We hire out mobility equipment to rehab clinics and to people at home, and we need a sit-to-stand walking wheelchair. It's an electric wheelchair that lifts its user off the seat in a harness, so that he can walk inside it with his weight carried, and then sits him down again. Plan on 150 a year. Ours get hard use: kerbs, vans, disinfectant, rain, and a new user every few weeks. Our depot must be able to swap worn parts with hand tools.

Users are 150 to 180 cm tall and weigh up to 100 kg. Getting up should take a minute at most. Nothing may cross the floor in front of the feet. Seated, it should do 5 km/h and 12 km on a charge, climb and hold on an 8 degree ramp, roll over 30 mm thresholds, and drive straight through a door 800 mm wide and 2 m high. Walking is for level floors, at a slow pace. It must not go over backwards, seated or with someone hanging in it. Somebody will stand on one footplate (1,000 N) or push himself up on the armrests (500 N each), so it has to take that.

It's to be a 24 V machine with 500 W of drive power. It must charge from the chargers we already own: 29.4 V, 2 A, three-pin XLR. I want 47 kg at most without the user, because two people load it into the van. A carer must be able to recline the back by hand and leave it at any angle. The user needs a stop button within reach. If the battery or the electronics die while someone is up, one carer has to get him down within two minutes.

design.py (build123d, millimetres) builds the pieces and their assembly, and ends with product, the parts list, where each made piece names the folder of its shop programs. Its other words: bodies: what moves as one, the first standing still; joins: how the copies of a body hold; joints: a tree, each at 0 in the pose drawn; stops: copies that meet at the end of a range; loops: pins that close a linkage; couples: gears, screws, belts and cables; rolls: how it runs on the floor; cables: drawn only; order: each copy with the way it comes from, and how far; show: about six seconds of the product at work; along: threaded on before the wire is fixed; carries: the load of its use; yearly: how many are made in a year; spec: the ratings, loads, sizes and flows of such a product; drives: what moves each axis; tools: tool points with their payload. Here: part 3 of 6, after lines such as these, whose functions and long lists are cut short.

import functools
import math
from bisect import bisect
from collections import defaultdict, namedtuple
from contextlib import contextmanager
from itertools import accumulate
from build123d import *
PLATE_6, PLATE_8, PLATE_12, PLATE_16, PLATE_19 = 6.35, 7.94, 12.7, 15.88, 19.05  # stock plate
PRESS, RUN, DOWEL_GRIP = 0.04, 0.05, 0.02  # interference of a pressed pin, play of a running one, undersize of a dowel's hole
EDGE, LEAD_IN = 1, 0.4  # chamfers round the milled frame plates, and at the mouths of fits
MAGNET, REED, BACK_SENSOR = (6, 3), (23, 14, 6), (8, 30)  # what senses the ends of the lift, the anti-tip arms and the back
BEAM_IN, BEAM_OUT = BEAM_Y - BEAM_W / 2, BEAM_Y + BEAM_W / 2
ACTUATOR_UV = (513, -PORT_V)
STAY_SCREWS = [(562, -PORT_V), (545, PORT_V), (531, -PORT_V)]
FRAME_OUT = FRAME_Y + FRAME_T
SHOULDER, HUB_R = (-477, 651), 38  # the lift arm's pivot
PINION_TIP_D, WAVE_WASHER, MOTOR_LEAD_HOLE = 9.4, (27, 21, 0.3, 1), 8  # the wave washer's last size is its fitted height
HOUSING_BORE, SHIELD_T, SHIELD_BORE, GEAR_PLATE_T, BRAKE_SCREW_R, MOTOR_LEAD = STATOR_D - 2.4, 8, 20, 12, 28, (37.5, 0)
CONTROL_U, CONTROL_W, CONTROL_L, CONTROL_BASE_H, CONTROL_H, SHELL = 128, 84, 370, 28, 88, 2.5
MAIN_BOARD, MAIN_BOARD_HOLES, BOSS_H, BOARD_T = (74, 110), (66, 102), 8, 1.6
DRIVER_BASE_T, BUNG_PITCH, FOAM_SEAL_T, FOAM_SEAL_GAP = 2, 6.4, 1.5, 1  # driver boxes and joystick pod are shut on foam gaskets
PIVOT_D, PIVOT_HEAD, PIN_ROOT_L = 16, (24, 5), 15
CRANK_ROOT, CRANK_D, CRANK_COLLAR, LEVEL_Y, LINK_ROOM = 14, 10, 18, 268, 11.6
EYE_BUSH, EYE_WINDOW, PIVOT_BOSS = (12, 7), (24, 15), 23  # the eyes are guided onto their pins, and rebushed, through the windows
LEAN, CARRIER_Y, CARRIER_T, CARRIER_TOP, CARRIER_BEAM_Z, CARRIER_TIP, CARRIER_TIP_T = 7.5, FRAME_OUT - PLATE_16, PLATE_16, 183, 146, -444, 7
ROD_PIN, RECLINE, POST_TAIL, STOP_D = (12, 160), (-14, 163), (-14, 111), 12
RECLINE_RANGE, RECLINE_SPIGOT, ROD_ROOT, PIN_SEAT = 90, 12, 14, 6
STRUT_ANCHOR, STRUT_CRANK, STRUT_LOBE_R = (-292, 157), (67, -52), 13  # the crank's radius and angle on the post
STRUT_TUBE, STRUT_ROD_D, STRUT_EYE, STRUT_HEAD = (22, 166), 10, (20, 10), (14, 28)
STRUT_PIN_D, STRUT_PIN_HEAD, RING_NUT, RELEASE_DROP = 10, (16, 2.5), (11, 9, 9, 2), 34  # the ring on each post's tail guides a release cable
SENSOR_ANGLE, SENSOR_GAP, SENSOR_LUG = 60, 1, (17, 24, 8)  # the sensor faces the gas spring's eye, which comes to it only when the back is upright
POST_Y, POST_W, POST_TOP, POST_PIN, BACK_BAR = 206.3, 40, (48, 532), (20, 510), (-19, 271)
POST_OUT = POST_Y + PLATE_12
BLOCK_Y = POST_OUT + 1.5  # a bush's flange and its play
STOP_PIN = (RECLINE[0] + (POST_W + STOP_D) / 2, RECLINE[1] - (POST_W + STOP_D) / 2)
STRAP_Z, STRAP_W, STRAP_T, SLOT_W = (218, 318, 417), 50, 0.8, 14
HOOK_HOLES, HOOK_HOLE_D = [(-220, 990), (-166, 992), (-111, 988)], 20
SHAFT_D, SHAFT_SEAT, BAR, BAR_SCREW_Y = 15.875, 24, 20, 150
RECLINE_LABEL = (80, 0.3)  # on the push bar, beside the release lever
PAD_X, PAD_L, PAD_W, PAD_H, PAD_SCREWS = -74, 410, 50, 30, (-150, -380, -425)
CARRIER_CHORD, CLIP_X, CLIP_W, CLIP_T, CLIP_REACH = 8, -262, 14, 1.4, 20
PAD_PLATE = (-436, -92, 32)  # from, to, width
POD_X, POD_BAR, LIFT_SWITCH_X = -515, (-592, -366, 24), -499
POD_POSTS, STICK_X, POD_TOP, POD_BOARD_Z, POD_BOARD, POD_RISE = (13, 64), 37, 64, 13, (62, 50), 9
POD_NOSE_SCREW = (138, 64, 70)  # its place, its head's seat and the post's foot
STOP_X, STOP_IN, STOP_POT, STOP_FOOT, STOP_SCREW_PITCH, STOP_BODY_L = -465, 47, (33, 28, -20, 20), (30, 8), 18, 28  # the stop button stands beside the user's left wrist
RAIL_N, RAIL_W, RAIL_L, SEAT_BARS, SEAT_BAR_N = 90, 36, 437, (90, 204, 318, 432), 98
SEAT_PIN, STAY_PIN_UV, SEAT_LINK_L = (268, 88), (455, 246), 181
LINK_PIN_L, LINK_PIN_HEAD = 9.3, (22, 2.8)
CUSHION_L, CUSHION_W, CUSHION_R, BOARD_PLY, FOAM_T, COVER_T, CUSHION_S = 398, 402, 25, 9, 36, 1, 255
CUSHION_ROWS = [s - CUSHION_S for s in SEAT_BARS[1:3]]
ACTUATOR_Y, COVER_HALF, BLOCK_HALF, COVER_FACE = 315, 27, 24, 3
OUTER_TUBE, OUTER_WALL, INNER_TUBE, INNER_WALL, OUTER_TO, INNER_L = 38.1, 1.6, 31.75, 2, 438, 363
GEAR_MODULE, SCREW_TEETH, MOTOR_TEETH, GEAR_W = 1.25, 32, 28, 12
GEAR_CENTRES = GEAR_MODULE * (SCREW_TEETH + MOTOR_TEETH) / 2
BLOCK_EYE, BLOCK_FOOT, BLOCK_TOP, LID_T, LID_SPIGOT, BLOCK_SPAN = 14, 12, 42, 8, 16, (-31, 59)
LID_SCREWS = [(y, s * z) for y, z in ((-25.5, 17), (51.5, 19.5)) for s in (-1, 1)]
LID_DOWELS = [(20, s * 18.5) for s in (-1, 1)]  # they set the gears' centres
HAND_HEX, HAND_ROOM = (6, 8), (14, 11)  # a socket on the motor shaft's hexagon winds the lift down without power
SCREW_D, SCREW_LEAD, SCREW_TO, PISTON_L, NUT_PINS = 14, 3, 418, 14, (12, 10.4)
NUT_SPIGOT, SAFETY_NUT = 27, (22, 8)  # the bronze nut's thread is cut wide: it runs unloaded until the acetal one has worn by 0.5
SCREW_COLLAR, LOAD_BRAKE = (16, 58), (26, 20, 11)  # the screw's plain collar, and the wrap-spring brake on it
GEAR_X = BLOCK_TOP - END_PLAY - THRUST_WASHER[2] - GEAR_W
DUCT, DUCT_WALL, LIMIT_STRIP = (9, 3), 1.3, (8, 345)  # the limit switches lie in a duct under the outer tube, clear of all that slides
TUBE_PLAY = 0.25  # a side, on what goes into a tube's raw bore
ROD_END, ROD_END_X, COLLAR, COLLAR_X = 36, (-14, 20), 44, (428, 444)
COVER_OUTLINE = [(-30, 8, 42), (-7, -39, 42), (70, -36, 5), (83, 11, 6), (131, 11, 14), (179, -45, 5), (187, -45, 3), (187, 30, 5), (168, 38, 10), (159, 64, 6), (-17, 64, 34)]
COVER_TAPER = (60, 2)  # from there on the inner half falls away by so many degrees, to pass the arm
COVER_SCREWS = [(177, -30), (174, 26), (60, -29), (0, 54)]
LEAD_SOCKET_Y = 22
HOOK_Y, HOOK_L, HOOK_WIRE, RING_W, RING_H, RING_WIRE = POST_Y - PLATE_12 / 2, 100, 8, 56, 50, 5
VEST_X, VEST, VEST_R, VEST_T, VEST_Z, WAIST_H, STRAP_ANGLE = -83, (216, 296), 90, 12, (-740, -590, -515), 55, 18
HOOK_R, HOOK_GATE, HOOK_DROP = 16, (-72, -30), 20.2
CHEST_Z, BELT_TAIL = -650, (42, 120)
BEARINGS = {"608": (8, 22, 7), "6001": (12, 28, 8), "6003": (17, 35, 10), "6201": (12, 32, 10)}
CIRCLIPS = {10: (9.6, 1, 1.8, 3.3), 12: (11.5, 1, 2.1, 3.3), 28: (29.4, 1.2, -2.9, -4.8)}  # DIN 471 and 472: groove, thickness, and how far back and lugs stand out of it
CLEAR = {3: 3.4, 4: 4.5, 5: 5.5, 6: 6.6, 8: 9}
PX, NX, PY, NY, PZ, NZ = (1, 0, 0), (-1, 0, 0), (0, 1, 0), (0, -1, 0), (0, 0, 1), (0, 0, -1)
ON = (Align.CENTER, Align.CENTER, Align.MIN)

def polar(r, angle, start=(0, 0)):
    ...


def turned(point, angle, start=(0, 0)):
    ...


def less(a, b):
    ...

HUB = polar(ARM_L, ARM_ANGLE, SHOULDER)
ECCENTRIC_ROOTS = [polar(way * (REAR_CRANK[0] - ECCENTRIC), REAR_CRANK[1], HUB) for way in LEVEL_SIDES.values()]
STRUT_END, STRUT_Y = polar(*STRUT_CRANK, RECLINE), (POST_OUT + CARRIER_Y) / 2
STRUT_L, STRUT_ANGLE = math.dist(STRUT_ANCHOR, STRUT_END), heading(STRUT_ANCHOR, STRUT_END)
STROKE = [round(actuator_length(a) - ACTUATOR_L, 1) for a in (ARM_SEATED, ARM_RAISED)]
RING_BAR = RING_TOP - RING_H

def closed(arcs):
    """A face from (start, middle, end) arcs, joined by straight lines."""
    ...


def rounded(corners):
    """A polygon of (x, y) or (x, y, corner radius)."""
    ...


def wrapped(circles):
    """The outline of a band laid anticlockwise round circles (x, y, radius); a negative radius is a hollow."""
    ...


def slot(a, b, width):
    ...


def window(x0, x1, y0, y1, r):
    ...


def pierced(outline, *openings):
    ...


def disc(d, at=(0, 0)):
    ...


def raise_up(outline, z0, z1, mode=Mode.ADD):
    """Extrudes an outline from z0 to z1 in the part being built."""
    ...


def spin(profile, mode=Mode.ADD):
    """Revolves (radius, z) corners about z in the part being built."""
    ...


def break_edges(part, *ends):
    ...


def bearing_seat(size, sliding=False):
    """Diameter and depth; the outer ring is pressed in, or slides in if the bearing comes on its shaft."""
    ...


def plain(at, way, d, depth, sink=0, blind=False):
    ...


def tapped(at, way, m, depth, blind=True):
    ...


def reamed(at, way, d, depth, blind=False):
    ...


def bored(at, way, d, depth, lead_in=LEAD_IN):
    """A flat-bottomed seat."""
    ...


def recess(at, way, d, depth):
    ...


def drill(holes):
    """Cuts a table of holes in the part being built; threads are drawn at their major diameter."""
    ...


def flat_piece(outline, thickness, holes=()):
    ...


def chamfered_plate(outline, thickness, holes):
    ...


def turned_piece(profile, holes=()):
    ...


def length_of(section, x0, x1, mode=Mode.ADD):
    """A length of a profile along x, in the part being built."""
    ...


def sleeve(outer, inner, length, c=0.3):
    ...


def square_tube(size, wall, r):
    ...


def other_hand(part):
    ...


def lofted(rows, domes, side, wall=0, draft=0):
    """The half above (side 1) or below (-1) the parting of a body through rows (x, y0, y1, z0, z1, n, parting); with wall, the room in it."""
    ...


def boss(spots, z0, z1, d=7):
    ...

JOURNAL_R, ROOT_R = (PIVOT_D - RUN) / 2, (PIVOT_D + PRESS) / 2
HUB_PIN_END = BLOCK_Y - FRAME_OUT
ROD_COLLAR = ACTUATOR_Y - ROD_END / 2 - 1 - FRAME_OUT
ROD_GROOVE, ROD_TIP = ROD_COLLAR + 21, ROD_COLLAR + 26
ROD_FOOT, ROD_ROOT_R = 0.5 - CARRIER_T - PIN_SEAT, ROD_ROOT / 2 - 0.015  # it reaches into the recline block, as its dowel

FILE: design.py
ROD_PIN_PROFILE = [(0, ROD_FOOT), (ROD_ROOT_R - 0.5, ROD_FOOT), (ROD_ROOT_R, ROD_FOOT + 0.5), (ROD_ROOT_R, 0), (11, 0), (11, ROD_COLLAR), ((PIVOT_D - RUN) / 2, ROD_COLLAR),
                   ((PIVOT_D - RUN) / 2, ROD_GROOVE - 2.2), (6, ROD_GROOVE - 2.2), (6, ROD_GROOVE + 2.2), ((PIVOT_D - RUN) / 2, ROD_GROOVE + 2.2),
                   ((PIVOT_D - RUN) / 2, ROD_TIP - 0.6), (PIVOT_D / 2 - 0.6, ROD_TIP), (0, ROD_TIP)]
ROD_PIN_HOLES = [tapped((0, 0, ROD_FOOT), PZ, 8, 14)]


def make_rod_pin():
    return turned_piece(ROD_PIN_PROFILE, ROD_PIN_HOLES)


THRUST_X, LID_TOP = GEAR_X - 2 - BEARINGS["6201"][2], BLOCK_TOP + LID_T
BLOCK_HOLES = [bored((GEAR_X - 2, 0, 0), NX, *bearing_seat("6201", sliding=True)), *[tapped((BLOCK_TOP, y, z), NX, 4, 10) for y, z in LID_SCREWS],
               recess((THRUST_X, 0, 0), NX, 26, 1), recess((THRUST_X - 1, 0, 0), NX, 20, 4.5), reamed((0, 0, BLOCK_HALF), NZ, PIVOT_D + 2, 2 * BLOCK_HALF),
               *[reamed((BLOCK_TOP, y, z), NX, 4 - DOWEL_GRIP, BLOCK_TOP - BLOCK_FOOT) for y, z in LID_DOWELS],
               plain((GEAR_X - 2, GEAR_CENTRES, 0), NX, 8.3, GEAR_X - 2 - BLOCK_FOOT - HAND_ROOM[1]), recess((BLOCK_FOOT, GEAR_CENTRES, 0), PX, *HAND_ROOM)]


def gear_room():
    return wrapped([(0, 0, 22), (*LID_DOWELS[0], -4), (GEAR_CENTRES, 0, 19.5), (*LID_DOWELS[1], -4)])


def make_gear_block():
    with BuildPart() as block:
        length_of(window(*BLOCK_SPAN, -BLOCK_HALF, BLOCK_HALF, 2), BLOCK_FOOT, BLOCK_TOP)
        length_of(window(-BLOCK_EYE, BLOCK_EYE, -BLOCK_HALF, BLOCK_HALF, 0), -BLOCK_EYE, BLOCK_FOOT)
        extrude(Plane.YZ.offset(GEAR_X - 2) * gear_room(), amount=BLOCK_TOP, dir=PX, mode=Mode.SUBTRACT)
        drill(BLOCK_HOLES)
    return block.part


OUTER_BORE, INNER_BORE, TUBE_SCREW_X = OUTER_TUBE - 2 * OUTER_WALL, INNER_TUBE - 2 * INNER_WALL, LID_TOP + 8
LIFT_MOTOR_SCREWS = [polar(14, 45 + 90 * k, (GEAR_CENTRES, 0)) for k in range(4)]
LID_HOLES = [*[plain((LID_TOP, y, z), NX, CLEAR[4], LID_T) for y, z in LID_SCREWS], *[plain((BLOCK_TOP, y, z), PX, CLEAR[3], LID_T, 6.8) for y, z in LIFT_MOTOR_SCREWS],
             bored((BLOCK_TOP, GEAR_CENTRES, 0), PX, 19, LID_T + 0.5), recess((LID_TOP + LID_SPIGOT, 0, 0), NX, SCREW_COLLAR[0] + 1, LID_T + LID_SPIGOT + 0.5),
             bored((BLOCK_TOP, 0, 0), PX, LOAD_BRAKE[0] - DOWEL_GRIP, LOAD_BRAKE[2]), *[reamed((BLOCK_TOP, y, z), PX, 4 + DOWEL_GRIP, LID_T) for y, z in LID_DOWELS],
             *[tapped((TUBE_SCREW_X, 0, s * (OUTER_BORE / 2 - TUBE_PLAY)), (0, 0, -s), 4, 10, False) for s in (-1, 1)]]


def make_gear_lid():
    h = OUTER_BORE / 2 - TUBE_PLAY
    with BuildPart() as lid:
        length_of(window(*BLOCK_SPAN, -BLOCK_HALF, BLOCK_HALF, 2), BLOCK_TOP, LID_TOP)
        length_of(window(-h, h, -h, h, 3), LID_TOP, LID_TOP + LID_SPIGOT)
        drill(LID_HOLES)
    return lid.part


BACKLASH, GEAR_HUB, GEAR_HUB_D = 0.1, 2, 18


def gear_outline(teeth):
    """Involute teeth of 20 degrees; the first stands on +x."""
    pitch = GEAR_MODULE * teeth / 2
    base, root, tip = pitch * math.cos(math.radians(20)), pitch - 1.25 * GEAR_MODULE, pitch + GEAR_MODULE

    def involute(r):
        a = math.acos(min(base / r, 1))
        return math.tan(a) - a

    def flank(r):
        return math.degrees((math.pi * GEAR_MODULE / 2 - BACKLASH) / (2 * pitch) + involute(pitch) - involute(r))

    arcs = []
    for k in range(teeth):
        for way, radii in ((-1, (root, pitch, tip)), (1, (tip, pitch, root))):
            arcs.append(tuple(polar(r, 360 * k / teeth + way * flank(r)) for r in radii))
    return closed(arcs)


SCREW_KEY, MOTOR_KEY = (12.03, 4.04, 7.8), (8.03, 2.04, 5)  # bore, key's width, keyway's depth from the axis


def gear_blank(teeth, bore, hub):
    tip = GEAR_MODULE * (teeth + 2) / 2
    return [(bore / 2, -hub), *([(GEAR_HUB_D / 2, -hub), (GEAR_HUB_D / 2, 0)] if hub else []), (tip, 0), (tip, GEAR_W), (bore / 2, GEAR_W)]


def spur_gear(teeth, key, hub=0):
    with BuildPart() as gear:
        raise_up(gear_outline(teeth), 0, GEAR_W)
        if hub:
            raise_up(disc(GEAR_HUB_D), -hub, 0)  # stands on the bearing's inner ring
        raise_up(disc(key[0]), -hub, GEAR_W, Mode.SUBTRACT)
        raise_up(window(0, key[2], -key[1] / 2, key[1] / 2, 0), -hub, GEAR_W, Mode.SUBTRACT)
    return gear.part


def make_screw_gear():
    return spur_gear(SCREW_TEETH, SCREW_KEY, GEAR_HUB)


def make_motor_gear():
    return spur_gear(MOTOR_TEETH, MOTOR_KEY)


def keyway(r, width, depth):
    extrude(Plane.YZ.offset(r - depth) * slot((0, GEAR_X + 1 + width / 2), (0, GEAR_X + 11 - width / 2), width), amount=5, dir=PX, mode=Mode.SUBTRACT)


SCREW_FROM = THRUST_X + 0.2  # short of the bearing's face, so that the end screw clamps ring and gear
SCREW_HOLES = [tapped((0, 0, SCREW_FROM), PZ, 6, 12), tapped((0, 0, SCREW_TO), NZ, 6, 12)]
NUT_HOLES = [plain((NUT_PINS[0], s * NUT_PINS[1], INNER_TUBE / 2), NZ, 4, INNER_TUBE) for s in (-1, 1)]


def make_lead_screw():
    """The thread is cut only above the collar, so that the journal and its shoulder are solid."""
    r, to = SCREW_COLLAR[0] / 2, SCREW_COLLAR[1]
    with BuildPart() as screw:
        spin([(0, SCREW_FROM), (5.5, SCREW_FROM), (6, SCREW_FROM + 0.5), (6, GEAR_X + GEAR_W), (r, GEAR_X + GEAR_W), (r, to - 2), (SCREW_D / 2, to),
              (SCREW_D / 2, SCREW_TO - 1), (SCREW_D / 2 - 1, SCREW_TO), (0, SCREW_TO)])
        keyway(6, 4, 2.5)
        drill(SCREW_HOLES)
    return screw.part


NUT_MAGNET_Y = TUBE_PLAY + 0.4 - OUTER_BORE / 2  # the magnet's face lies under the nut's


def hexagon(across):
    return rounded([polar(across / math.sqrt(3), 30 + 60 * k) for k in range(6)])


def make_lead_nut():
    """Its square flange is guided in the outer tube; it has pockets for the safety nut and for the magnet that trips the limit switches."""
    h, i = OUTER_BORE / 2 - TUBE_PLAY, INNER_BORE / 2 - TUBE_PLAY
    with BuildPart() as nut:
        length_of(window(-h, h, -h, h, 3), -PISTON_L, 0)
        length_of(window(-i, i, -i, i, 2), 0, NUT_SPIGOT)
        length_of(hexagon(SAFETY_NUT[0] - 2 * PRESS), -PISTON_L, SAFETY_NUT[1] - PISTON_L, Mode.SUBTRACT)
        drill([plain((-PISTON_L, 0, 0), PX, SCREW_D + 0.2, PISTON_L + NUT_SPIGOT), *NUT_HOLES, plain((-PISTON_L / 2, -h, 0), PY, MAGNET[0] - 0.06, h + NUT_MAGNET_Y + MAGNET[1])])
    return nut.part


def make_safety_nut():
    with BuildPart() as nut:
        length_of(pierced(hexagon(SAFETY_NUT[0]), disc(SCREW_D + 0.2)), -PISTON_L, SAFETY_NUT[1] - PISTON_L)
    return nut.part


def make_load_brake():
    return turned_piece(sleeve(LOAD_BRAKE[0], LOAD_BRAKE[1] + 0.1, LOAD_BRAKE[2]))


def make_load_brake_hub():
    return make_washer(LOAD_BRAKE[1], SCREW_COLLAR[0] - DOWEL_GRIP, LOAD_BRAKE[2] - 1)


def make_limit_strip():
    with BuildPart() as strip:
        length_of(window(0, 1, -LIMIT_STRIP[0] / 2, LIMIT_STRIP[0] / 2, 0), 0, LIMIT_STRIP[1])
        for x in (6, 6 + STROKE[1] - STROKE[0]):
            length_of(window(1, 2.2, -2, 2, 0), x, x + 4)  # Hall switches
    return strip.part


def make_lead_socket():
    with BuildPart() as socket:
        Box(16, 10, 8, align=ON)
        Box(10, 12, 3, align=ON)
    return socket.part


def make_lead_plug():
    return flat_piece(window(-7, 7, -4, 4, 1), 10)


INLINE_PLUG_L = 44


def make_inline_plug():
    end = INLINE_PLUG_L / 2
    return turned_piece([(0, -end), (3.2, -end), (4.2, -12), (5.5, -10), (5.5, -1), (4.8, -1), (4.8, 0), (6, 0), (6, 9), (4.2, 12), (3.2, end), (0, end)])


def make_lift_motor():
    with BuildPart() as motor:
        spin([(4.1, -2), (9.48, -2), (9.48, 0), (18, 0), (18, 36), (17.5, 36), (17.5, 38), (18, 38), (18, 90), (15, 90), (15, 102, 2), (0, 102), (0, 6), (4.1, 6)])
        drill([plain((*polar(14, 45 + 90 * k), 0), PZ, 3, 7) for k in range(4)])
    return motor.part


def make_lift_motor_shaft():
    with BuildPart() as shaft:
        raise_up(disc(8), BLOCK_FOOT + HAND_ROOM[1], LID_TOP + 6)
        raise_up(hexagon(HAND_HEX[0]), BLOCK_FOOT + HAND_ROOM[1] - HAND_HEX[1], BLOCK_FOOT + HAND_ROOM[1])
        keyway(4, 2, 1.2)
    return shaft.part


DUCT_FLOOR, DUCT_HOLE_X = -OUTER_TUBE / 2 - DUCT[1], LID_TOP + LID_SPIGOT + 1
OUTER_HOLES = [*[plain((TUBE_SCREW_X, 0, s * OUTER_TUBE / 2), (0, 0, -s), CLEAR[4], OUTER_WALL + 1) for s in (-1, 1)],
               plain((DUCT_HOLE_X, DUCT_FLOOR - DUCT_WALL, 0), PY, 3, DUCT_WALL + 0.5)]
ROD_SPIGOT, ROD_PIN_X = 22, -11
INNER_HOLES = [plain((INNER_L + ROD_PIN_X, INNER_TUBE / 2, 0), NY, 4, INNER_TUBE), *NUT_HOLES]


def duct_outline(more=0):
    low, w = DUCT_FLOOR - DUCT_WALL - more, DUCT[0] / 2 + DUCT_WALL + more
    return rounded([(low, -w, 1.5 + more), (1 - OUTER_TUBE / 2, -w), (1 - OUTER_TUBE / 2, w), (low, w, 1.5 + more)])


def outer_section():
    with BuildSketch() as section:
        add([square_tube(OUTER_TUBE, OUTER_WALL, 4), duct_outline()])
        add(window(DUCT_FLOOR, -OUTER_TUBE / 2, -DUCT[0] / 2, DUCT[0] / 2, 0.5), mode=Mode.SUBTRACT)
    return section.sketch


def make_outer_tube():
    with BuildPart() as tube:
        length_of(outer_section(), LID_TOP, OUTER_TO)
        drill(OUTER_HOLES)
    return tube.part


def make_inner_tube():
    with BuildPart() as tube:
        length_of(square_tube(INNER_TUBE, INNER_WALL, 3), 0, INNER_L)
        drill(INNER_HOLES)
    return tube.part


def make_tube_collar():
    h, o, i = COLLAR / 2, OUTER_TUBE / 2 + TUBE_PLAY, INNER_TUBE / 2 + TUBE_PLAY + 0.1
    with BuildPart() as collar:
        length_of(window(-h, h, -h, h, 6), *COLLAR_X)
        chamfer(collar.faces().sort_by(Axis.X)[-1].edges(), 1.5)
        length_of(duct_outline(TUBE_PLAY + 1.5), COLLAR_X[0], OUTER_TO + 2)  # it shuts the duct's end
        length_of(duct_outline(TUBE_PLAY), COLLAR_X[0], OUTER_TO, Mode.SUBTRACT)
        for size, r, x in ((o, 4, OUTER_TO), (i, 3, COLLAR_X[1])):
            extrude(Plane.YZ.offset(x) * window(-size, size, -size, size, r), amount=20, dir=NX, mode=Mode.SUBTRACT)
    return collar.part


ROD_END_HOLES = [bored((0, 0, -ROD_END / 2), PZ, PIVOT_D + 2, 26), tapped((ROD_END_X[1], 0, ROD_GROOVE - ROD_COLLAR - 1 - ROD_END / 2), NX, 4, 13, False),
                 plain((ROD_END_X[0] + ROD_PIN_X, INNER_BORE / 2, 0), NY, 4, INNER_BORE)]


def make_rod_end():
    h, i = ROD_END / 2, INNER_BORE / 2 - TUBE_PLAY
    with BuildPart() as end:
        length_of(window(-h, h, -h, h, 3), *ROD_END_X)
        chamfer(end.faces().sort_by(Axis.X)[-1].edges(), EDGE)
        length_of(window(-i, i, -i, i, 2), ROD_END_X[0] - ROD_SPIGOT, ROD_END_X[0])
        drill(ROD_END_HOLES)
    return end.part


def cover_body(outline, height, inner):
    with BuildPart() as body:
        raise_up(outline, 0, height)
        if inner:
            split(bisect_by=Plane(Location((COVER_TAPER[0], 0, height), (0, COVER_TAPER[1], 0))), keep=Keep.BOTTOM)
    return body.part


@functools.cache
def cover_half(inner):
    outline, h = rounded(COVER_OUTLINE), OUTER_TUBE / 2 + 0.2
    plan = pierced(Face(outline.outer_wire().offset_2d(-SHELL)), *[disc(9 if inner else 7, spot) for spot in COVER_SCREWS])
    outside, room = cover_body(outline, COVER_HALF, inner), cover_body(plan, COVER_HALF - COVER_FACE, inner)
    with BuildPart() as half:
        add(outside)
        rim = [e for face in half.faces() if face.normal_at().Z > 0.9 for e in face.edges()]
        chamfer([e for e in rim if rim.count(e) == 1], 2)
        add(room, mode=Mode.SUBTRACT)
        for section in (window(-h, h, -h, h, 4), duct_outline(0.2)):
            length_of(section, LID_TOP + 14, LID_TOP + 164, Mode.SUBTRACT)
        drill([plain((0, 0, COVER_HALF), NZ, PIVOT_HEAD[0] + 1, COVER_FACE), plain((-32, LEAD_SOCKET_Y, 0), PX, 6, 14), plain((-32, GEAR_CENTRES, 0), PX, HAND_ROOM[0], 17)])  # pivot, cable, hand winding
        for x, y in COVER_SCREWS:
            drill([plain((x, y, 0), PZ, CLEAR[3], 4), plain((x, y, 4), PZ, 6.2, COVER_HALF)] if inner else [plain((x, y, 0), PZ, 2.3, 14)])
    return half.part


def make_left_outer_cover():
    return cover_half(False)


def make_right_outer_cover():
    return other_hand(cover_half(False))


def make_left_inner_cover():
    return other_hand(cover_half(True))


def make_right_inner_cover():
    return cover_half(True)


# ---------------------------------------------------------------- carriers, armrests and joystick

CARRIER_HOLES = [
    reamed((0, 0, 0), PZ, PIVOT_D, CARRIER_T), *[reamed((*turned(less(root, HUB), LEAN), CARRIER_T), NZ, CRANK_ROOT, CARRIER_T) for root in ECCENTRIC_ROOTS],
    reamed((*STRUT_ANCHOR, 0), PZ, STRUT_PIN_D, CARRIER_T), recess((*STRUT_ANCHOR, CARRIER_T), NZ, STRUT_PIN_HEAD[0] + 0.6, CARRIER_T - PLATE_12),
    reamed((*ROD_PIN, CARRIER_T), NZ, ROD_ROOT, CARRIER_T), plain((*RECLINE, CARRIER_T), NZ, CLEAR[8], CARRIER_T), bored((*RECLINE, 0), PZ, RECLINE_SPIGOT, PIN_SEAT),
    *[plain((x, CARRIER_TOP, CARRIER_T / 2), NY, CLEAR[5], depth) for x, depth in zip(PAD_SCREWS, (CARRIER_TOP - CARRIER_BEAM_Z, CARRIER_TIP_T, CARRIER_TIP_T))]]
TIP_Z = CARRIER_TOP - CARRIER_TIP_T


def carrier_outline():
    r, low, high = HUB_R, CARRIER_BEAM_Z + 7, CARRIER_TOP - CARRIER_CHORD
    boss_rear, boss_top = (c + STRUT_PIN_HEAD[0] / 2 + 3.5 for c in STRUT_ANCHOR)  # round the gas spring's pin
    outline = rounded([(-r, -r, r), (r, -r, r), (r, CARRIER_TOP, 22), (CARRIER_TIP, CARRIER_TOP, 2), (CARRIER_TIP, TIP_Z, 2), (-336, TIP_Z, 8), (-308, CARRIER_BEAM_Z, 16),
                       (-47, CARRIER_BEAM_Z, 14), (-r, 60, 100)])
    openings = [window(-140, -47, low, high, 7), window(-226, -160, low, high, 7),
                rounded([(-238, low, 7), (-238, high, 7), (-324, high, 2), (-318, boss_top, 3), (boss_rear, boss_top, 9), (boss_rear, low, 5)]),
                window(-29, 9, 100, 136, 7), window(-14, 22, 52, 86, 7)]
    return pierced(outline, *openings)


@functools.cache
def make_left_carrier():
    return chamfered_plate(carrier_outline(), CARRIER_T, CARRIER_HOLES)


def make_right_carrier():
    return other_hand(make_left_carrier())


def make_cable_clip():
    """It hangs under the carrier's top chord and bears the joystick's cables; x runs outward from the chord's inner face, y up from its underside."""
    high, t = CARRIER_CHORD - 1, CLIP_T
    trough = pierced(window(-CLIP_REACH - t, CARRIER_T + 0.2 + t, -t, high, t), window(-CLIP_REACH, CARRIER_T + 0.2, 0, 2 * high, 0.3))
    return flat_piece(trough, CLIP_W)


def on_sensor(along, across=0):
    return turned((along, across), SENSOR_ANGLE, STRUT_END)


BLOCK_T, SENSOR_WAY, SENSOR_FACE = CARRIER_Y - BLOCK_Y, (*polar(1, SENSOR_ANGLE), 0), STRUT_EYE[0] / 2 + SENSOR_GAP
RECLINE_HOLES = [
    reamed((*RECLINE, 0), PZ, RECLINE_SPIGOT, BLOCK_T), reamed((*STOP_PIN, 0), PZ, STOP_D - DOWEL_GRIP, BLOCK_T),
    plain((*ROD_PIN, 0), PZ, CLEAR[8], BLOCK_T), recess((*ROD_PIN, 0), PZ, 14, 9), bored((*ROD_PIN, BLOCK_T), NZ, ROD_ROOT + 0.03, PIN_SEAT),
    plain((*on_sensor(SENSOR_LUG[0]), STRUT_Y - BLOCK_Y), SENSOR_WAY, BACK_SENSOR[0] + 0.3, SENSOR_LUG[1] - SENSOR_LUG[0])]


@functools.cache
def make_left_recline_block():
    """A boss for the pivot and its stop, with a lug for the sensor."""
    (x, z), low, (near, far, half), root = RECLINE, STOP_PIN[1] - 11.5, SENSOR_LUG, on_sensor(SENSOR_LUG[1], 16)
    return flat_piece(rounded([(x - 13, z + 11, 11), (x - 13, z - 6, 11), (STOP_PIN[0] - 4, low, 9), (STOP_PIN[0] + 8, low, 4), (*on_sensor(near, 15), 3.5),
                               (*on_sensor(near, -half), 1), (*on_sensor(far, -half), 1), (*root, 4), (root[0], z + 11, 11)]), BLOCK_T, RECLINE_HOLES)


def make_right_recline_block():
    return other_hand(make_left_recline_block())


def make_back_sensor():
    return turned_piece(sleeve(BACK_SENSOR[0], 0, BACK_SENSOR[1]))


STRUT_FOOT = STRUT_EYE[0] - 2  # where the tube begins
STRUT_ROOM = STRUT_Y - POST_OUT - STRUT_EYE[1] / 2
STRUT_GRIP = PLATE_12 + STRUT_ROOM + STRUT_EYE[1] + 0.15
STRUT_GROOVE = (-STRUT_GRIP - CIRCLIPS[10][1] - 0.1, -STRUT_GRIP)
STRUT_SPACER_PROFILE = sleeve(STRUT_PIN_HEAD[0], STRUT_PIN_D + 0.1, STRUT_ROOM - 0.1)


def strut_eye(x, toward):
    (outer, wide), neck = STRUT_EYE, STRUT_ROD_D / 2 + 1
    raise_up(pierced(wrapped([(x, 0, outer / 2), (x + toward * STRUT_FOOT, 0, neck)]), disc(STRUT_PIN_D + 0.1, (x, 0))), -wide / 2, wide / 2)


def make_gas_spring():
    d, length = STRUT_TUBE
    with BuildPart() as tube:
        length_of(disc(d), STRUT_FOOT, STRUT_FOOT + length)
        fillet(tube.edges().filter_by(GeomType.CIRCLE), 2)
        strut_eye(0, 1)
        length_of(disc(STRUT_ROD_D + RUN), 60, STRUT_FOOT + length, Mode.SUBTRACT)
    return tube.part


def make_gas_spring_rod():
    """With the head in which the cable presses the release pin."""
    (wide, long), head = STRUT_HEAD, STRUT_L - STRUT_EYE[0] / 2 - 1
    with BuildPart() as rod:
        length_of(disc(STRUT_ROD_D), STRUT_FOOT + STRUT_TUBE[1] - 20, head)
        length_of(window(-wide / 2 - 4, wide / 2, -wide / 2, wide / 2, 2), head - long, head)
        strut_eye(STRUT_L, -1)
    return rod.part


def strut_pin_profile(groove=True):
    r, (head, high), tip = STRUT_PIN_D / 2 - 0.015, STRUT_PIN_HEAD, STRUT_GROOVE[0] - 2
    notch = [(r, STRUT_GROOVE[0]), *[(CIRCLIPS[10][0] / 2, z) for z in STRUT_GROOVE], (r, STRUT_GROOVE[1])] * groove
    return [(0, tip), (r - 0.5, tip), (r, tip + 0.5), *notch, (r, 0), (head / 2, 0), (head / 2, high - 0.5), (head / 2 - 0.5, high), (0, high)]


def make_strut_pin():
    return turned_piece(strut_pin_profile())


def make_strut_spacer():
    return turned_piece(STRUT_SPACER_PROFILE)


def make_release_lever():
    """Its clamp, the housing that takes both cables, and the blade; y points down."""
    with BuildPart() as lever:
        raise_up(pierced(wrapped([(0, 0, 11.5), (0, RELEASE_DROP - 7, 7)]), disc(SHAFT_D)), -8, 8)
        break_edges(lever, 0, -1)
        length_of(rounded([(17, 6), (29, 6), (28, 40, 30), (36, 95, 3), (31, 96, 2), (21, 42, 40)]), -5, 5)
    return lever.part


def make_recline_label():
    """It lies round the rear half of the push bar."""
    length, t = RECLINE_LABEL
    return flat_piece(pierced(disc(SHAFT_D + 2 * t), disc(SHAFT_D), window(-SHAFT_D, 0, -SHAFT_D, SHAFT_D, 0)), length)


def make_ring_nut():
    d, high, r, wire = RING_NUT
    with BuildPart() as nut:
        raise_up(disc(d), 0, high)
        with Locations(Location((0, 0, high + r), (90, 0, 0))):
            Torus(r, wire)
        drill([plain((0, 0, 0), PZ, 6, high - 1)])
    return nut.part


RECLINE_NECK, RECLINE_TIP, SPIGOT_R = POST_Y - BLOCK_Y - 0.5, BLOCK_T + PIN_SEAT - 0.5, RECLINE_SPIGOT / 2 - 0.015
RECLINE_PIN_PROFILE = [(0, RECLINE_NECK - 3), (11.5, RECLINE_NECK - 3), (12, RECLINE_NECK - 2.5), (12, RECLINE_NECK), (JOURNAL_R, RECLINE_NECK), (JOURNAL_R, 0),
                       (SPIGOT_R, 0), (SPIGOT_R, RECLINE_TIP - 0.5), (SPIGOT_R - 0.5, RECLINE_TIP), (0, RECLINE_TIP)]
RECLINE_PIN_HOLES = [tapped((0, 0, RECLINE_TIP), NZ, 8, 13)]


def make_recline_pin():
    """The back turns on it, and its spigot dowels the recline block to the carrier."""
    return turned_piece(RECLINE_PIN_PROFILE, RECLINE_PIN_HOLES)


SHAFT_HALF, PUSH_BAR_HALF = FRAME_OUT + HUB_PIN_END + SHAFT_SEAT, POST_Y - PLATE_12
SHAFT_HOLES = [tapped((0, 0, s * SHAFT_HALF), (0, 0, -s), 6, 20) for s in (-1, 1)]
PUSH_BAR_HOLES = [tapped((0, 0, s * PUSH_BAR_HALF), (0, 0, -s), 8, 20) for s in (-1, 1)]


def round_bar(half, holes):
    with BuildPart() as bar:
        Cylinder(SHAFT_D / 2, 2 * half)
        drill(holes)
    return bar.part


def make_hub_shaft():
    return round_bar(SHAFT_HALF, SHAFT_HOLES)


def make_push_bar():
    return round_bar(PUSH_BAR_HALF, PUSH_BAR_HOLES)


PAD_DOMES = (12, 16)
PAD_ROWS = [(x, -w, w, z0, z1, 3.5, z0) for x, w, z0, z1 in ((0, PAD_W / 2 - 1, 0, PAD_H - 2), (40, PAD_W / 2, 0, PAD_H - 1), (300, PAD_W / 2, 0, PAD_H), (345, PAD_W / 2, 0, PAD_H),
                                                          (376, PAD_W / 2, 0, PAD_H - 3), (PAD_L, PAD_W / 2 - 2, 0, PAD_H - 10))]
PAD_PLATE_HOLES = [tapped((PAD_X - x, 0, PLATE_8), NZ, 5, PLATE_8, False) for x in PAD_SCREWS]


def pad_plate_outline(play=0):
    return window(PAD_X - PAD_PLATE[1] - play, PAD_X - PAD_PLATE[0] + play, -PAD_PLATE[2] / 2 - play, PAD_PLATE[2] / 2 + play, 8)


def make_pad_plate():
    return flat_piece(pad_plate_outline(), PLATE_8, PAD_PLATE_HOLES)


def pad_recess():
    with BuildPart() as recess:
        extrude(Pos(0, 0, -1) * pad_plate_outline(0.3), amount=PLATE_8 + 1, dir=PZ, taper=1.5)
        with Locations([(PAD_X - x, 0, PLATE_8) for x in PAD_SCREWS]):
            Cone(4, 3.5, 2, align=ON)  # room for the screws' tips
    return recess.part


@functools.cache
def pad_body():
    return lofted(PAD_ROWS, PAD_DOMES, 1, draft=2)


def make_armrest_pad():
    """x forward, z up."""
    recess = pad_recess()
    with BuildPart() as pad:
        add(pad_body())
        add(recess, mode=Mode.SUBTRACT)
    return pad.part


STOP_SCREWS = [s * STOP_SCREW_PITCH / 2 for s in (-1, 1)]
POD_BAR_HOLES = [*[plain((x, 0, PLATE_6), NZ, CLEAR[5], PLATE_6) for x in (*PAD_SCREWS[1:], LIFT_SWITCH_X)], *[plain((POD_X - x, 0, PLATE_6), NZ, CLEAR[4], PLATE_6) for x in POD_POSTS],
                 *[tapped((STOP_X + x, 0, PLATE_6), NZ, 5, PLATE_6, False) for x in STOP_SCREWS]]


def pod_bar_outline():
    return window(POD_BAR[0], POD_BAR[1], -POD_BAR[2] / 2, POD_BAR[2] / 2, 8)


def make_joystick_bar():
    return flat_piece(pod_bar_outline(), PLATE_6, POD_BAR_HOLES)


STOP_LEAD_Z = STOP_POT[2] + 7


def make_stop_housing():
    """A pot for the button, on a foot under the joystick bar."""
    (outer, bore, low, top), (wide, thick) = STOP_POT, STOP_FOOT
    with BuildPart() as housing:
        raise_up(window(-wide / 2, wide / 2, -POD_BAR[2] / 2, STOP_IN, 4), -thick, 0)
        raise_up(disc(outer, (0, STOP_IN)), low, top)
        break_edges(housing, -1)
        raise_up(disc(bore, (0, STOP_IN)), low, top - SHELL, Mode.SUBTRACT)
        drill([plain((0, STOP_IN, top), NZ, 16.4, SHELL), plain((-outer / 2, STOP_IN, STOP_LEAD_Z), PX, 3.4, SHELL + 1), *[plain((x, 0, 0), NZ, CLEAR[5], thick) for x in STOP_SCREWS]])
    return housing.part


POD_DOMES, POD_LEADS, POD_LEAD_Z = (22, 10), (24.5, 16.5, -16.5), 22
POD_FLOOR_LEADS = {"stop": (31, -28), "back": (41, -28)}
POD_ROWS = [(0, -34, 34, 1, 60, 3.4, 29), (40, -37, 37, 0.5, 61, 3.6, 30), (70, -38, 38, 1, 63, 3.6, 37), (90, -38, 38, 22, 69, 3.2, 47),
            (122, -36, 36, 50, 80, 3, 64), (150, -31, 31, 66, 89, 2.8, 78)]
KEYPAD, KEYPAD_AT, KEYPAD_SLOPE = (54, 40), (110, 0, 77.4), 18.5
CHARGE_AT, CHARGE_D, CHARGE_L = (92, 0, 19), 22.5, 20
XLR_BORE, XLR_INSERT, XLR_DEPTH = 19.2, 15.8, 15  # three-pin XLR socket, IEC 61076-2-103


def pod_shell(side):
    """The top stands off the bottom by the gasket."""
    lift = Pos(0, 0, FOAM_SEAL_GAP * (side > 0))
    add(lift * lofted(POD_ROWS, POD_DOMES, side))
    add(lift * lofted(POD_ROWS, POD_DOMES, side, SHELL), mode=Mode.SUBTRACT)


def make_pod_gasket():
    def slab(wall, high):
        parting = min(lofted(POD_ROWS, POD_DOMES, 1, wall).faces(), key=lambda face: face.normal_at().Z)
        return Solid.extrude(parting, (0, 0, high))

    with BuildPart() as tape:
        add(slab(0, FOAM_SEAL_T))
        add(slab(SHELL, FOAM_SEAL_T + 2), mode=Mode.SUBTRACT)
    return tape.part

def make_pod_bottom():
    with BuildPart() as hood:  # it closes the shell over the charger's plug
        add(lofted(POD_ROWS, POD_DOMES, -1, SHELL / 2))
        with Locations(Location(CHARGE_AT, (0, 90, 0))):
            Cylinder(CHARGE_D / 2 + SHELL, CHARGE_L, align=ON, mode=Mode.INTERSECT)
    nose, seat, foot = POD_NOSE_SCREW
    with BuildPart() as post:
        add(lofted(POD_ROWS, POD_DOMES, -1, SHELL / 2))
        raise_up(disc(9, (nose, 0)), 0, foot, Mode.INTERSECT)
    with BuildPart() as shell:
        pod_shell(-1)
        boss([(x, 0) for x in POD_POSTS], 0, POD_BOARD_Z, 11)
        raise_up(slot(*[(x, 0) for x in POD_POSTS], 20), -POD_RISE, 2.5)  # its foot on the bar
        with Locations(Location(CHARGE_AT, (0, -90, 0))):
            Cylinder(CHARGE_D / 2 + SHELL, CHARGE_L + 1, align=ON)
        add([hood.part, post.part])
        drill([*[plain((x, 0, -POD_RISE), PZ, CLEAR[4], POD_RISE + POD_BOARD_Z) for x in POD_POSTS], plain((CHARGE_AT[0] + 20, *CHARGE_AT[1:]), NX, CHARGE_D + 0.2, CHARGE_L + 21),
               *[plain((x, y, 0), PZ, 3.4, POD_BOARD_Z + 4) for x, y in POD_FLOOR_LEADS.values()],
               *[plain((-2, -y, POD_LEAD_Z), PX, 6.5, 20) for y in POD_LEADS], plain((nose, 0, 0), PZ, 6.2, seat), plain((nose, 0, 0), PZ, CLEAR[3], foot)])
    return shell.part


def make_pod_top():
    with BuildPart() as shell:
        pod_shell(1)
        boss([(STICK_X, 0)], POD_TOP - 7, POD_TOP, 42)
        boss([(POD_POSTS[0], 0)], POD_BOARD_Z + BOARD_T, 56.5, 8)
        boss([(POD_POSTS[1], 0)], POD_BOARD_Z + BOARD_T, 61, 8)
        boss([(POD_NOSE_SCREW[0], 0)], POD_NOSE_SCREW[2], 84.5, 6.5)
        with Locations(Location(KEYPAD_AT, (0, -KEYPAD_SLOPE, 0))):
            Box(KEYPAD[0] + 3, KEYPAD[1] + 3, 4.5, align=(Align.CENTER, Align.CENTER, Align.MAX))
            Box(KEYPAD[0] + 3, KEYPAD[1] + 3, 4, align=ON, mode=Mode.SUBTRACT)
            with Locations((-22, 0, 0)):
                Box(3, 14, 20, mode=Mode.SUBTRACT)  # for the keypad's tail
        drill([plain((STICK_X, 0, POD_TOP), NZ, 28.4, 9), *[plain((x, 0, POD_BOARD_Z + BOARD_T), PZ, 2.8, 12) for x in POD_POSTS],
               plain((POD_NOSE_SCREW[0], 0, POD_NOSE_SCREW[2]), PZ, 2.3, 11)])
    return shell.part


POD_BOARD_X = sum(POD_POSTS) / 2


def joystick_board_corners():
    l, w = POD_BOARD[0] / 2, POD_BOARD[1] / 2
    return [(-l, -8), (14 - l, -w), (l, -w), (l, w), (14 - l, w), (-l, 8)]


def make_joystick_board():
    return flat_piece(pierced(rounded(joystick_board_corners()), *[disc(3.7, (x - POD_BOARD_X, 0)) for x in POD_POSTS]), BOARD_T)


def make_keypad():
    with BuildPart() as keypad:
        raise_up(window(-KEYPAD[0] / 2, KEYPAD[0] / 2, -KEYPAD[1] / 2, KEYPAD[1] / 2, 4), 0, 0.8)
        boss([(-16, -11), (-16, 11), (0, 0), (18, -11), (18, 11)], 0.8, 2.6, 10)
    return keypad.part


def make_joystick_base():
    return turned_piece([(0, -28), (13.8, -28), (13.8, -13), (14, -13), (14, 0), (19, 0), (19, 2), (0, 2)])


def make_joystick_lever():
    folds = [c for z, r in ((3, 19), (11, 18)) for c in ((11, z), (r, z + 3, 0.6), (11, z + 6))]
    return turned_piece([(0, 2), (11, 2), *folds, (11, 19), (19, 21, 0.6), (7, 32, 8), (8.5, 58, 4), (0, 58)])


def make_charge_socket():
    with BuildPart() as socket:
        spin([(0, -CHARGE_L), (CHARGE_D / 2, -CHARGE_L), (CHARGE_D / 2, 0), (XLR_BORE / 2, 0), (XLR_BORE / 2, -XLR_DEPTH), (XLR_INSERT / 2, -XLR_DEPTH), (XLR_INSERT / 2, -1), (0, -1)])
        drill([plain((*polar(4, a), -1), NZ, 2.4, 12) for a in (0, 90, 180)])
    return socket.part


def make_lift_switch():
    with BuildPart() as switch:
        spin([(0, 0), (10, 0), (10, 24), (12.5, 28), (12.5, 34, 1.5), (0, 34)])
        raise_up(window(-8, 8, -5, 5, 2), 34, 37)
        drill([plain((0, 0, 0), PZ, 5, 8)])
    return switch.part


# ---------------------------------------------------------------- back and seat

POST_HOLES = [reamed((*RECLINE, PLATE_12), NZ, PIVOT_D + 2, PLATE_12), reamed((*STRUT_END, PLATE_12), NZ, STRUT_PIN_D, PLATE_12),
              *[plain((*at, PLATE_12), NZ, d, PLATE_12) for at, d in ((POST_PIN, 8.1), (POST_TOP, CLEAR[8]), (BACK_BAR, CLEAR[6]), (POST_TAIL, CLEAR[6]))]]


def back_post_outline():
    """The lobe on its tail is the gas spring's crank, and cradles the stop pin."""
    x, h = RECLINE[0], POST_W / 2
    outline = wrapped([(*POST_TAIL, h), (*STRUT_END, STRUT_LOBE_R), (*STOP_PIN, -STOP_D / 2), (x + h + 50, 452, -50), (*POST_TOP, 19), (x - h + 80, 450, 80)])
    return pierced(outline, slot((-9, 470), (2, 491), 13), *[slot((x, z - STRAP_W / 2), (x, z + STRAP_W / 2), SLOT_W) for z in STRAP_Z])


def make_back_post():
    return chamfered_plate(back_post_outline(), PLATE_12, POST_HOLES)


OVERHEAD_HOLES = [plain((*POST_TOP, PLATE_12), NZ, CLEAR[8], PLATE_12), plain((*POST_PIN, PLATE_12), NZ, 8.1, PLATE_12)]


def overhead_arm_outline():
    outline = rounded([(20, 489, 12), (69, 524, 18), (42, 735, 800), (-39, 996, 52), (-150, 1013, 500), (-239, 1009, 18.5), (-239, 971, 18.5), (-140, 973, 450),
                       (-69, 960, 26), (2, 730, 800), (29, 541, 15), (-1, 513, 12)])
    slots = [slot(a, b, SLOT_W) for a, b in (((-32, 908), (-10, 836)), ((5, 783), (19, 727)), ((28, 675), (40, 599)))]
    return pierced(outline, *slots, *[disc(HOOK_HOLE_D, at) for at in HOOK_HOLES])


def make_overhead_arm():
    return chamfered_plate(overhead_arm_outline(), PLATE_12, OVERHEAD_HOLES)


def crossbar_section():
    h = BAR / 2
    return pierced(window(-h, h, -h, h, 1.5), disc(5), *[Rot(0, 0, a) * window(3.6, h - 1.8, 3.6, h - 1.8, 1) for a in (0, 90, 180, 270)])


CROSSBAR_HOLES = [*[tapped((0, 0, s * POST_Y), (0, 0, -s), 6, 20, False) for s in (-1, 1)], *[plain((0, BAR / 2, s * BAR_SCREW_Y), NY, CLEAR[5], BAR) for s in (-1, 1)]]


def make_crossbar():
    with BuildPart() as bar:
        raise_up(crossbar_section(), -POST_Y, POST_Y)
        drill(CROSSBAR_HOLES)
    return bar.part


def make_back_strap():
    """A closed band through the slots of both posts, behind the cushion."""
    front, rear, board = RECLINE[0] + SLOT_W / 2, RECLINE[0] + POST_W / 2, BACK_BAR[0] - BAR / 2 + STRAP_T

    def loop(t):
        half = [(rear + t, POST_OUT + t), (front - t, POST_OUT + t), (front - t, POST_Y - 3), (board - t, BAR_SCREW_Y + 15)]
        return rounded([*half, *[(x, -y) for x, y in half[::-1]]])

    return flat_piece(pierced(loop(STRAP_T), loop(0)), STRAP_W)


def cushion_outline(more=0):
    l, w = CUSHION_L / 2 + more, CUSHION_W / 2 + more
    return window(-l, l, -w, w, CUSHION_R + more)


def cushion_board_outline():
    return pierced(cushion_outline(), *[disc(6.5, (x, s * BAR_SCREW_Y)) for x in CUSHION_ROWS for s in (-1, 1)])


def make_cushion_board():
    return flat_piece(cushion_board_outline(), BOARD_PLY)


def pillow(more=0, below=0):
    with BuildPart() as block:
        extrude(cushion_outline(more), amount=FOAM_T + more, dir=PZ, taper=4)
        fillet(block.edges().group_by(Axis.Z)[-1], 18 + more)
        if below:
            raise_up(cushion_outline(more), -below, 0)
    return block.part


def make_cushion_foam():
    return pillow()


def make_cushion_cover():
    outer, inner = pillow(COVER_T, BOARD_PLY), pillow(0, BOARD_PLY + 1)
    with BuildPart() as cover:
        add(outer)
        add(inner, mode=Mode.SUBTRACT)
    return cover.part


RAIL_HOLES = [reamed((0, 0, PLATE_12), NZ, 18, PLATE_12), tapped((*SEAT_PIN, PLATE_12), NZ, 8, PLATE_12, False), *[plain((s, SEAT_BAR_N, PLATE_12), NZ, CLEAR[6], PLATE_12) for s in SEAT_BARS]]


def seat_rail_outline():
    h = RAIL_W / 2
    outline = wrapped([(0, 0, h), (88, RAIL_N - h - 25, -25), (RAIL_L, RAIL_N, h), (78, RAIL_N + h - 40, 40)])
    return pierced(outline, slot((25, 33), (48, 64), SLOT_W), *[slot((s + 25, RAIL_N), (s + 89, RAIL_N), SLOT_W) for s in SEAT_BARS[::2]])


def make_seat_rail():
    return chamfered_plate(seat_rail_outline(), PLATE_12, RAIL_HOLES)


STAY_HOLES = [*[plain((u, v, PLATE_8), NZ, CLEAR[6], PLATE_8) for u, v in STAY_SCREWS], plain((*ACTUATOR_UV, PLATE_8), NZ, CLEAR[8], PLATE_8), tapped((*STAY_PIN_UV, PLATE_8), NZ, 8, PLATE_8, False)]


def seat_stay_outline():
    outline = wrapped([(504, -20, 6), (574, -20, 6), (*STAY_PIN_UV, 16), (489, 47, -20), (504, 16, 6)])
    return pierced(outline, wrapped([(530, 54, 8), (504, 124, 7)]), wrapped([(494, 152, 7), (470, 212, 6)]))


def make_seat_stay():
    return flat_piece(seat_stay_outline(), PLATE_8, STAY_HOLES)


SEAT_LINK_HOLES = [reamed((x, 0, PLATE_8), NZ, PIVOT_D + 2, PLATE_8) for x in (0, SEAT_LINK_L)]


def seat_link_outline():
    return pierced(slot((0, 0), (SEAT_LINK_L, 0), 32), window(20, 86, -9, 9, 7), window(95, SEAT_LINK_L - 20, -9, 9, 7))


def make_seat_link():
    return chamfered_plate(seat_link_outline(), PLATE_8, SEAT_LINK_HOLES)


LINK_SPACER_PROFILE = sleeve(22, 8.2, BEAM_IN - POST_OUT)
LINK_PIN_TOP, LINK_HEAD_R = LINK_PIN_L + LINK_PIN_HEAD[1], LINK_PIN_HEAD[0] / 2
LINK_PIN_PROFILE = [(4.1, 0), (JOURNAL_R - 0.3, 0), (JOURNAL_R, 0.3), (JOURNAL_R, LINK_PIN_L), (LINK_HEAD_R, LINK_PIN_L), (LINK_HEAD_R, LINK_PIN_TOP - 0.5), (LINK_HEAD_R - 0.5, LINK_PIN_TOP), (4.1, LINK_PIN_TOP)]


def make_link_pin():
    """A headed sleeve, clamped by its screw; the link turns on it."""
    return turned_piece(LINK_PIN_PROFILE)


def make_link_spacer():
    return turned_piece(LINK_SPACER_PROFILE)


# ---------------------------------------------------------------- harness, as worn

def wire_ring(outline, d):
    path = outline.outer_wire()
    with BuildPart() as ring:
        with BuildSketch(Plane(path @ 0, z_dir=path % 0)):
            Circle(d / 2)
        sweep(path=path)
    return ring.part


def hook_part(mode):
    with BuildPart() as hook:
        add(wire_ring(wrapped([(0, -HOOK_DROP, HOOK_R), (0, 13 - HOOK_L, 10)]), HOOK_WIRE))
        raise_up(window(0, 2 * HOOK_R, *HOOK_GATE, 0), -HOOK_WIRE, HOOK_WIRE, mode)
    return hook.part


def make_snap_hook():
    return hook_part(Mode.SUBTRACT)


def make_hook_gate():
    return hook_part(Mode.INTERSECT)


def make_d_ring():
    r = RING_W / 2 + 2
    return wire_ring(wrapped([(0, -r, r), (5 - r, 5 - RING_H, 5), (r - 5, 5 - RING_H, 5)]), RING_WIRE)


def strap_planes(stations):
    points = [Vector(at) for at, _ in stations]
    planes = []
    for k, (at, across) in enumerate(stations):
        way = (points[min(k + 1, len(points) - 1)] - points[max(k - 1, 0)]).normalized()
        planes.append(Plane(at, x_dir=Vector(across) - way * way.dot(Vector(across)), z_dir=way))
    return planes


def webbing(stations, width=STRAP_W - 2, thick=2):
    """A strap through stations (point, the way that its width lies)."""
    return Solid.make_loft([plane * Wire.make_rect(width, thick) for plane in strap_planes(stations)], ruled=True)


def on_vest(way, z):
    """A station of a strap that lies on the vest, in front (-1) or behind (1)."""
    x, y = polar(VEST_R + 1, STRAP_ANGLE, (VEST[0] / 2 - VEST_R, VEST[1] / 2 - VEST_R))
    return (VEST_X + way * x, y, z), (math.sin(math.radians(STRAP_ANGLE)), -way * math.cos(math.radians(STRAP_ANGLE)), 0)


BELT_Z = VEST_Z[0] - WAIST_H
FRONT_STRAP = [((0, HOOK_Y + 2.5, RING_BAR - 2), PX), ((0, HOOK_Y + 2, RING_BAR - 14), PX), ((-28, 188, -200), (4, 1, 0)), ((-50, 176, -252), (4, 1, 0)), ((-72, 164, -304), (4, 1, 0)),
               ((-126, 128, -428), (3, 4, 0)), ((-147, 114, -464), (3, 4, 0)), ((-168, 100, -500), (3, 4, 0)), on_vest(-1, -525), on_vest(-1, -600), on_vest(-1, BELT_Z)]
REAR_STRAP = [((0, HOOK_Y - 2.5, RING_BAR - 2), PX), ((2, HOOK_Y - 3, RING_BAR - 14), PX), ((14, 165, -300), (0.95, -0.3, 0)), ((19, 110, -460), (0.6, -0.8, 0)),
              on_vest(1, -515), on_vest(1, -600), on_vest(1, BELT_Z)]
LEG_STRAP = [on_vest(-1, BELT_Z), on_vest(-1, -850), ((-192, 78, -932), (0.2, 1, 0)), ((-170, 56, -992), PY), ((-128, 38, -1024), PY), ((-80, 38, -1030), PY),
             ((-30, 58, -1016), PY), ((10, 80, -970), (-0.3, 1, 0)), *[(at, (-a, -b, 0)) for at, (a, b, _) in (on_vest(1, -900), on_vest(1, BELT_Z))]]
BUCKLES = (3, 6)  # stations of the front strap


def vest_outline(more):
    return window(VEST_X - VEST[0] / 2 - more, VEST_X + VEST[0] / 2 + more, -VEST[1] / 2 - more, VEST[1] / 2 + more, VEST_R + more)


def make_vest():
    low, armpit, top = VEST_Z
    with BuildPart() as vest:
        raise_up(pierced(vest_outline(0), vest_outline(-VEST_T)), low, top)
        extrude(Plane.XZ * window(VEST_X - 78, VEST_X + 78, armpit, 0, 35), amount=200, both=True, mode=Mode.SUBTRACT)  # armholes
        extrude(Plane.YZ * window(-52, 52, armpit - 30, 0, 40), amount=300, both=True, mode=Mode.SUBTRACT)  # neck
        raise_up(pierced(vest_outline(1), vest_outline(-3)), armpit - 72, armpit - 68, Mode.SUBTRACT)  # seam between the pads
    return vest.part


def make_waist_belt():
    (wide, long), front = BELT_TAIL, VEST_X - VEST[0] / 2 + 1
    with BuildPart() as belt:
        raise_up(pierced(vest_outline(-0.5), vest_outline(-5)), 0, WAIST_H)
        for s in (-1, 1):
            raise_up(window(front, front + 2, *sorted((3 * s, (3 + wide) * s)), 0), -long, 0)  # its loose ends
    return belt.part


def make_chest_strap():
    """It lies across the vest's front, over the hangers."""
    with BuildPart() as strap:
        raise_up(pierced(vest_outline(4.5), vest_outline(2.5), window(VEST_X - 70, VEST_X + VEST[0], -VEST[1], VEST[1], 0)), 0, STRAP_W)
        raise_up(window(VEST_X - VEST[0] / 2 - 9, VEST_X - VEST[0] / 2, -28, 28, 2), -4, STRAP_W + 4)  # buckle
    return strap.part


@functools.cache
def make_right_hanger():
    with BuildPart() as hanger:
        with Locations(Location((0, HOOK_Y, RING_BAR), (0, 90, 0))):
            Cylinder(RING_WIRE / 2 + 2, STRAP_W - 1)
        add([webbing(FRONT_STRAP), webbing(REAR_STRAP)])
        with Locations(Location((0, HOOK_Y, RING_BAR), (0, 90, 0))):
            Cylinder(RING_WIRE / 2, 2 * STRAP_W, mode=Mode.SUBTRACT)
    return hanger.part


def make_left_hanger():
    return other_hand(make_right_hanger())


@functools.cache
def make_right_leg_strap():
    with BuildPart() as strap:
        add(Solid.make_loft([plane * Wire.make_rect(*((60, 10) if 2 <= k <= 6 else (STRAP_W - 2, 2))) for k, plane in enumerate(strap_planes(LEG_STRAP))], ruled=True))
    return strap.part


def make_left_leg_strap():
    return other_hand(make_right_leg_strap())


def make_buckle():
    with BuildPart() as buckle:
        extrude(Plane.XZ * pierced(window(-30, 30, -19, 19, 5), window(-24, 24, -13, -3, 2), window(-24, 24, 3, 13, 2)), amount=4.5, both=True)
        Box(STRAP_W, 2.2, 40, mode=Mode.SUBTRACT)
    return buckle.part


# ---------------------------------------------------------------- standard parts

HEADS = {"ISO4762": {3: (5.5, 3), 4: (7, 4), 5: (8.5, 5), 6: (10, 6), 8: (13, 8)}, "ISO7380": {3: (5.7, 1.65), 4: (7.6, 2.2), 5: (9.5, 2.75), 6: (10.5, 3.3), 8: (14, 4.4)},
         "ISO10642": {3: (6.72, 0), 4: (8.96, 0), 5: (11.2, 0), 6: (13.44, 0), 8: (17.92, 0)}, "TAPPING": {2.2: (4.2, 1.8), 2.9: (5.5, 2.4), 3.5: (6.6, 2.9)}}


def socket(across, top, depth):
    with BuildSketch(Plane.XY.offset(top)) as key:
        RegularPolygon(across / 2, 6, major_radius=False)
    extrude(key.sketch, amount=-depth, mode=Mode.SUBTRACT)


def screw_size(standard):
    return tuple(float(v) for v in standard.split()[1].lstrip("M").split("x"))


def make_screw(standard):
    kind, (d, length) = standard.split()[0], screw_size(standard)
    head, k = HEADS[kind][d] if kind in HEADS else (d, 0)
    r, h = d / 2, head / 2
    tip = [(0, -length), (0.3, -length), (r, 0.8 * d - length)] if kind == "TAPPING" else [(0, -length), (r - 0.4, -length), (r, 0.4 - length)]
    top = {"ISO4762": [(r, 0), (h, 0), (h, 0.9 * k), (0.9 * h, k)], "ISO10642": [(r, r - h), (h, 0)], "ISO4026": [(r, 0)]}.get(kind, [(r, 0), (h, 0), (h, 0.15 * k), (0.8 * h, 0.65 * k), (0.45 * h, k)])
    with BuildPart() as screw:
        spin([*tip, *top, (0, k)])
        socket({"ISO4762": 0.8, "ISO4026": 0.5}.get(kind, 0.6) * d, k, 0.45 * d if kind != "ISO7380" else 0.35 * d)
    return screw.part


def make_shoulder_screw(length):
    """ISO 7379, shoulder 10, M8; the shoulder is drawn at the middle of its tolerance."""
    with BuildPart() as screw:
        spin([(0, -13), (3.5, -13), (4, -12.5), (4, -2.8), (3.1, -2.8), (3.1, 0), (4.98, 0), (4.98, length + 0.15), (8, length + 0.15), (8, length + 6.3), (7.3, length + 7), (0, length + 7)])
        socket(5, length + 7, 4.2)
    return screw.part


def make_washer(outer, inner, thickness):
    return flat_piece(pierced(disc(outer), disc(inner)), thickness)


def make_dowel(d, length):
    return turned_piece(sleeve(d, 0, length, d / 10))


def make_spring_pin():
    return make_washer(4, 2.4, 32)


def make_bush(bore, length):
    """The flange lies on z = 0, the body goes down into its housing."""
    return turned_piece([(bore / 2, 1), (bore / 2 + 4, 1), (bore / 2 + 4, 0), (bore / 2 + 1, 0), (bore / 2 + 1, 1.5 - length), (bore / 2 + 0.6, 1 - length), (bore / 2, 1 - length)])


def make_cable_sleeve(hole, length):
    r, wall = hole / 2 - 0.03, 0.8
    return turned_piece([(r - wall, -length), (r, -length), (r, 0), (r + 1.5, 0), (r + 1.5, 1.2, 0.5), (r - wall, 1.2, 0.5)])


def make_eye_bush():
    return turned_piece(sleeve(EYE_BUSH[0], CRANK_D, EYE_BUSH[1]))


def make_motor_grommet():
    return turned_piece(sleeve(MOTOR_LEAD_HOLE - 0.04, 6, SHIELD_T + 2))


def make_cord_grommet(cord):
    return turned_piece(sleeve(6.46, cord, 14))


def raceway(r, width):
    """The track in which the balls keep the two rings together; they are drawn as one with the outer ring"""
    return [(r, 0.3 * width), (r - 0.1 * width, 0.4 * width), (r - 0.1 * width, 0.6 * width), (r, 0.7 * width)]


def make_inner_ring(size):
    d, outer, width = BEARINGS[size]
    land = (d + 0.32 * (outer - d)) / 2
    return turned_piece([(d / 2, 0), (land, 0), *raceway(land, width), (land, width), (d / 2, width)])
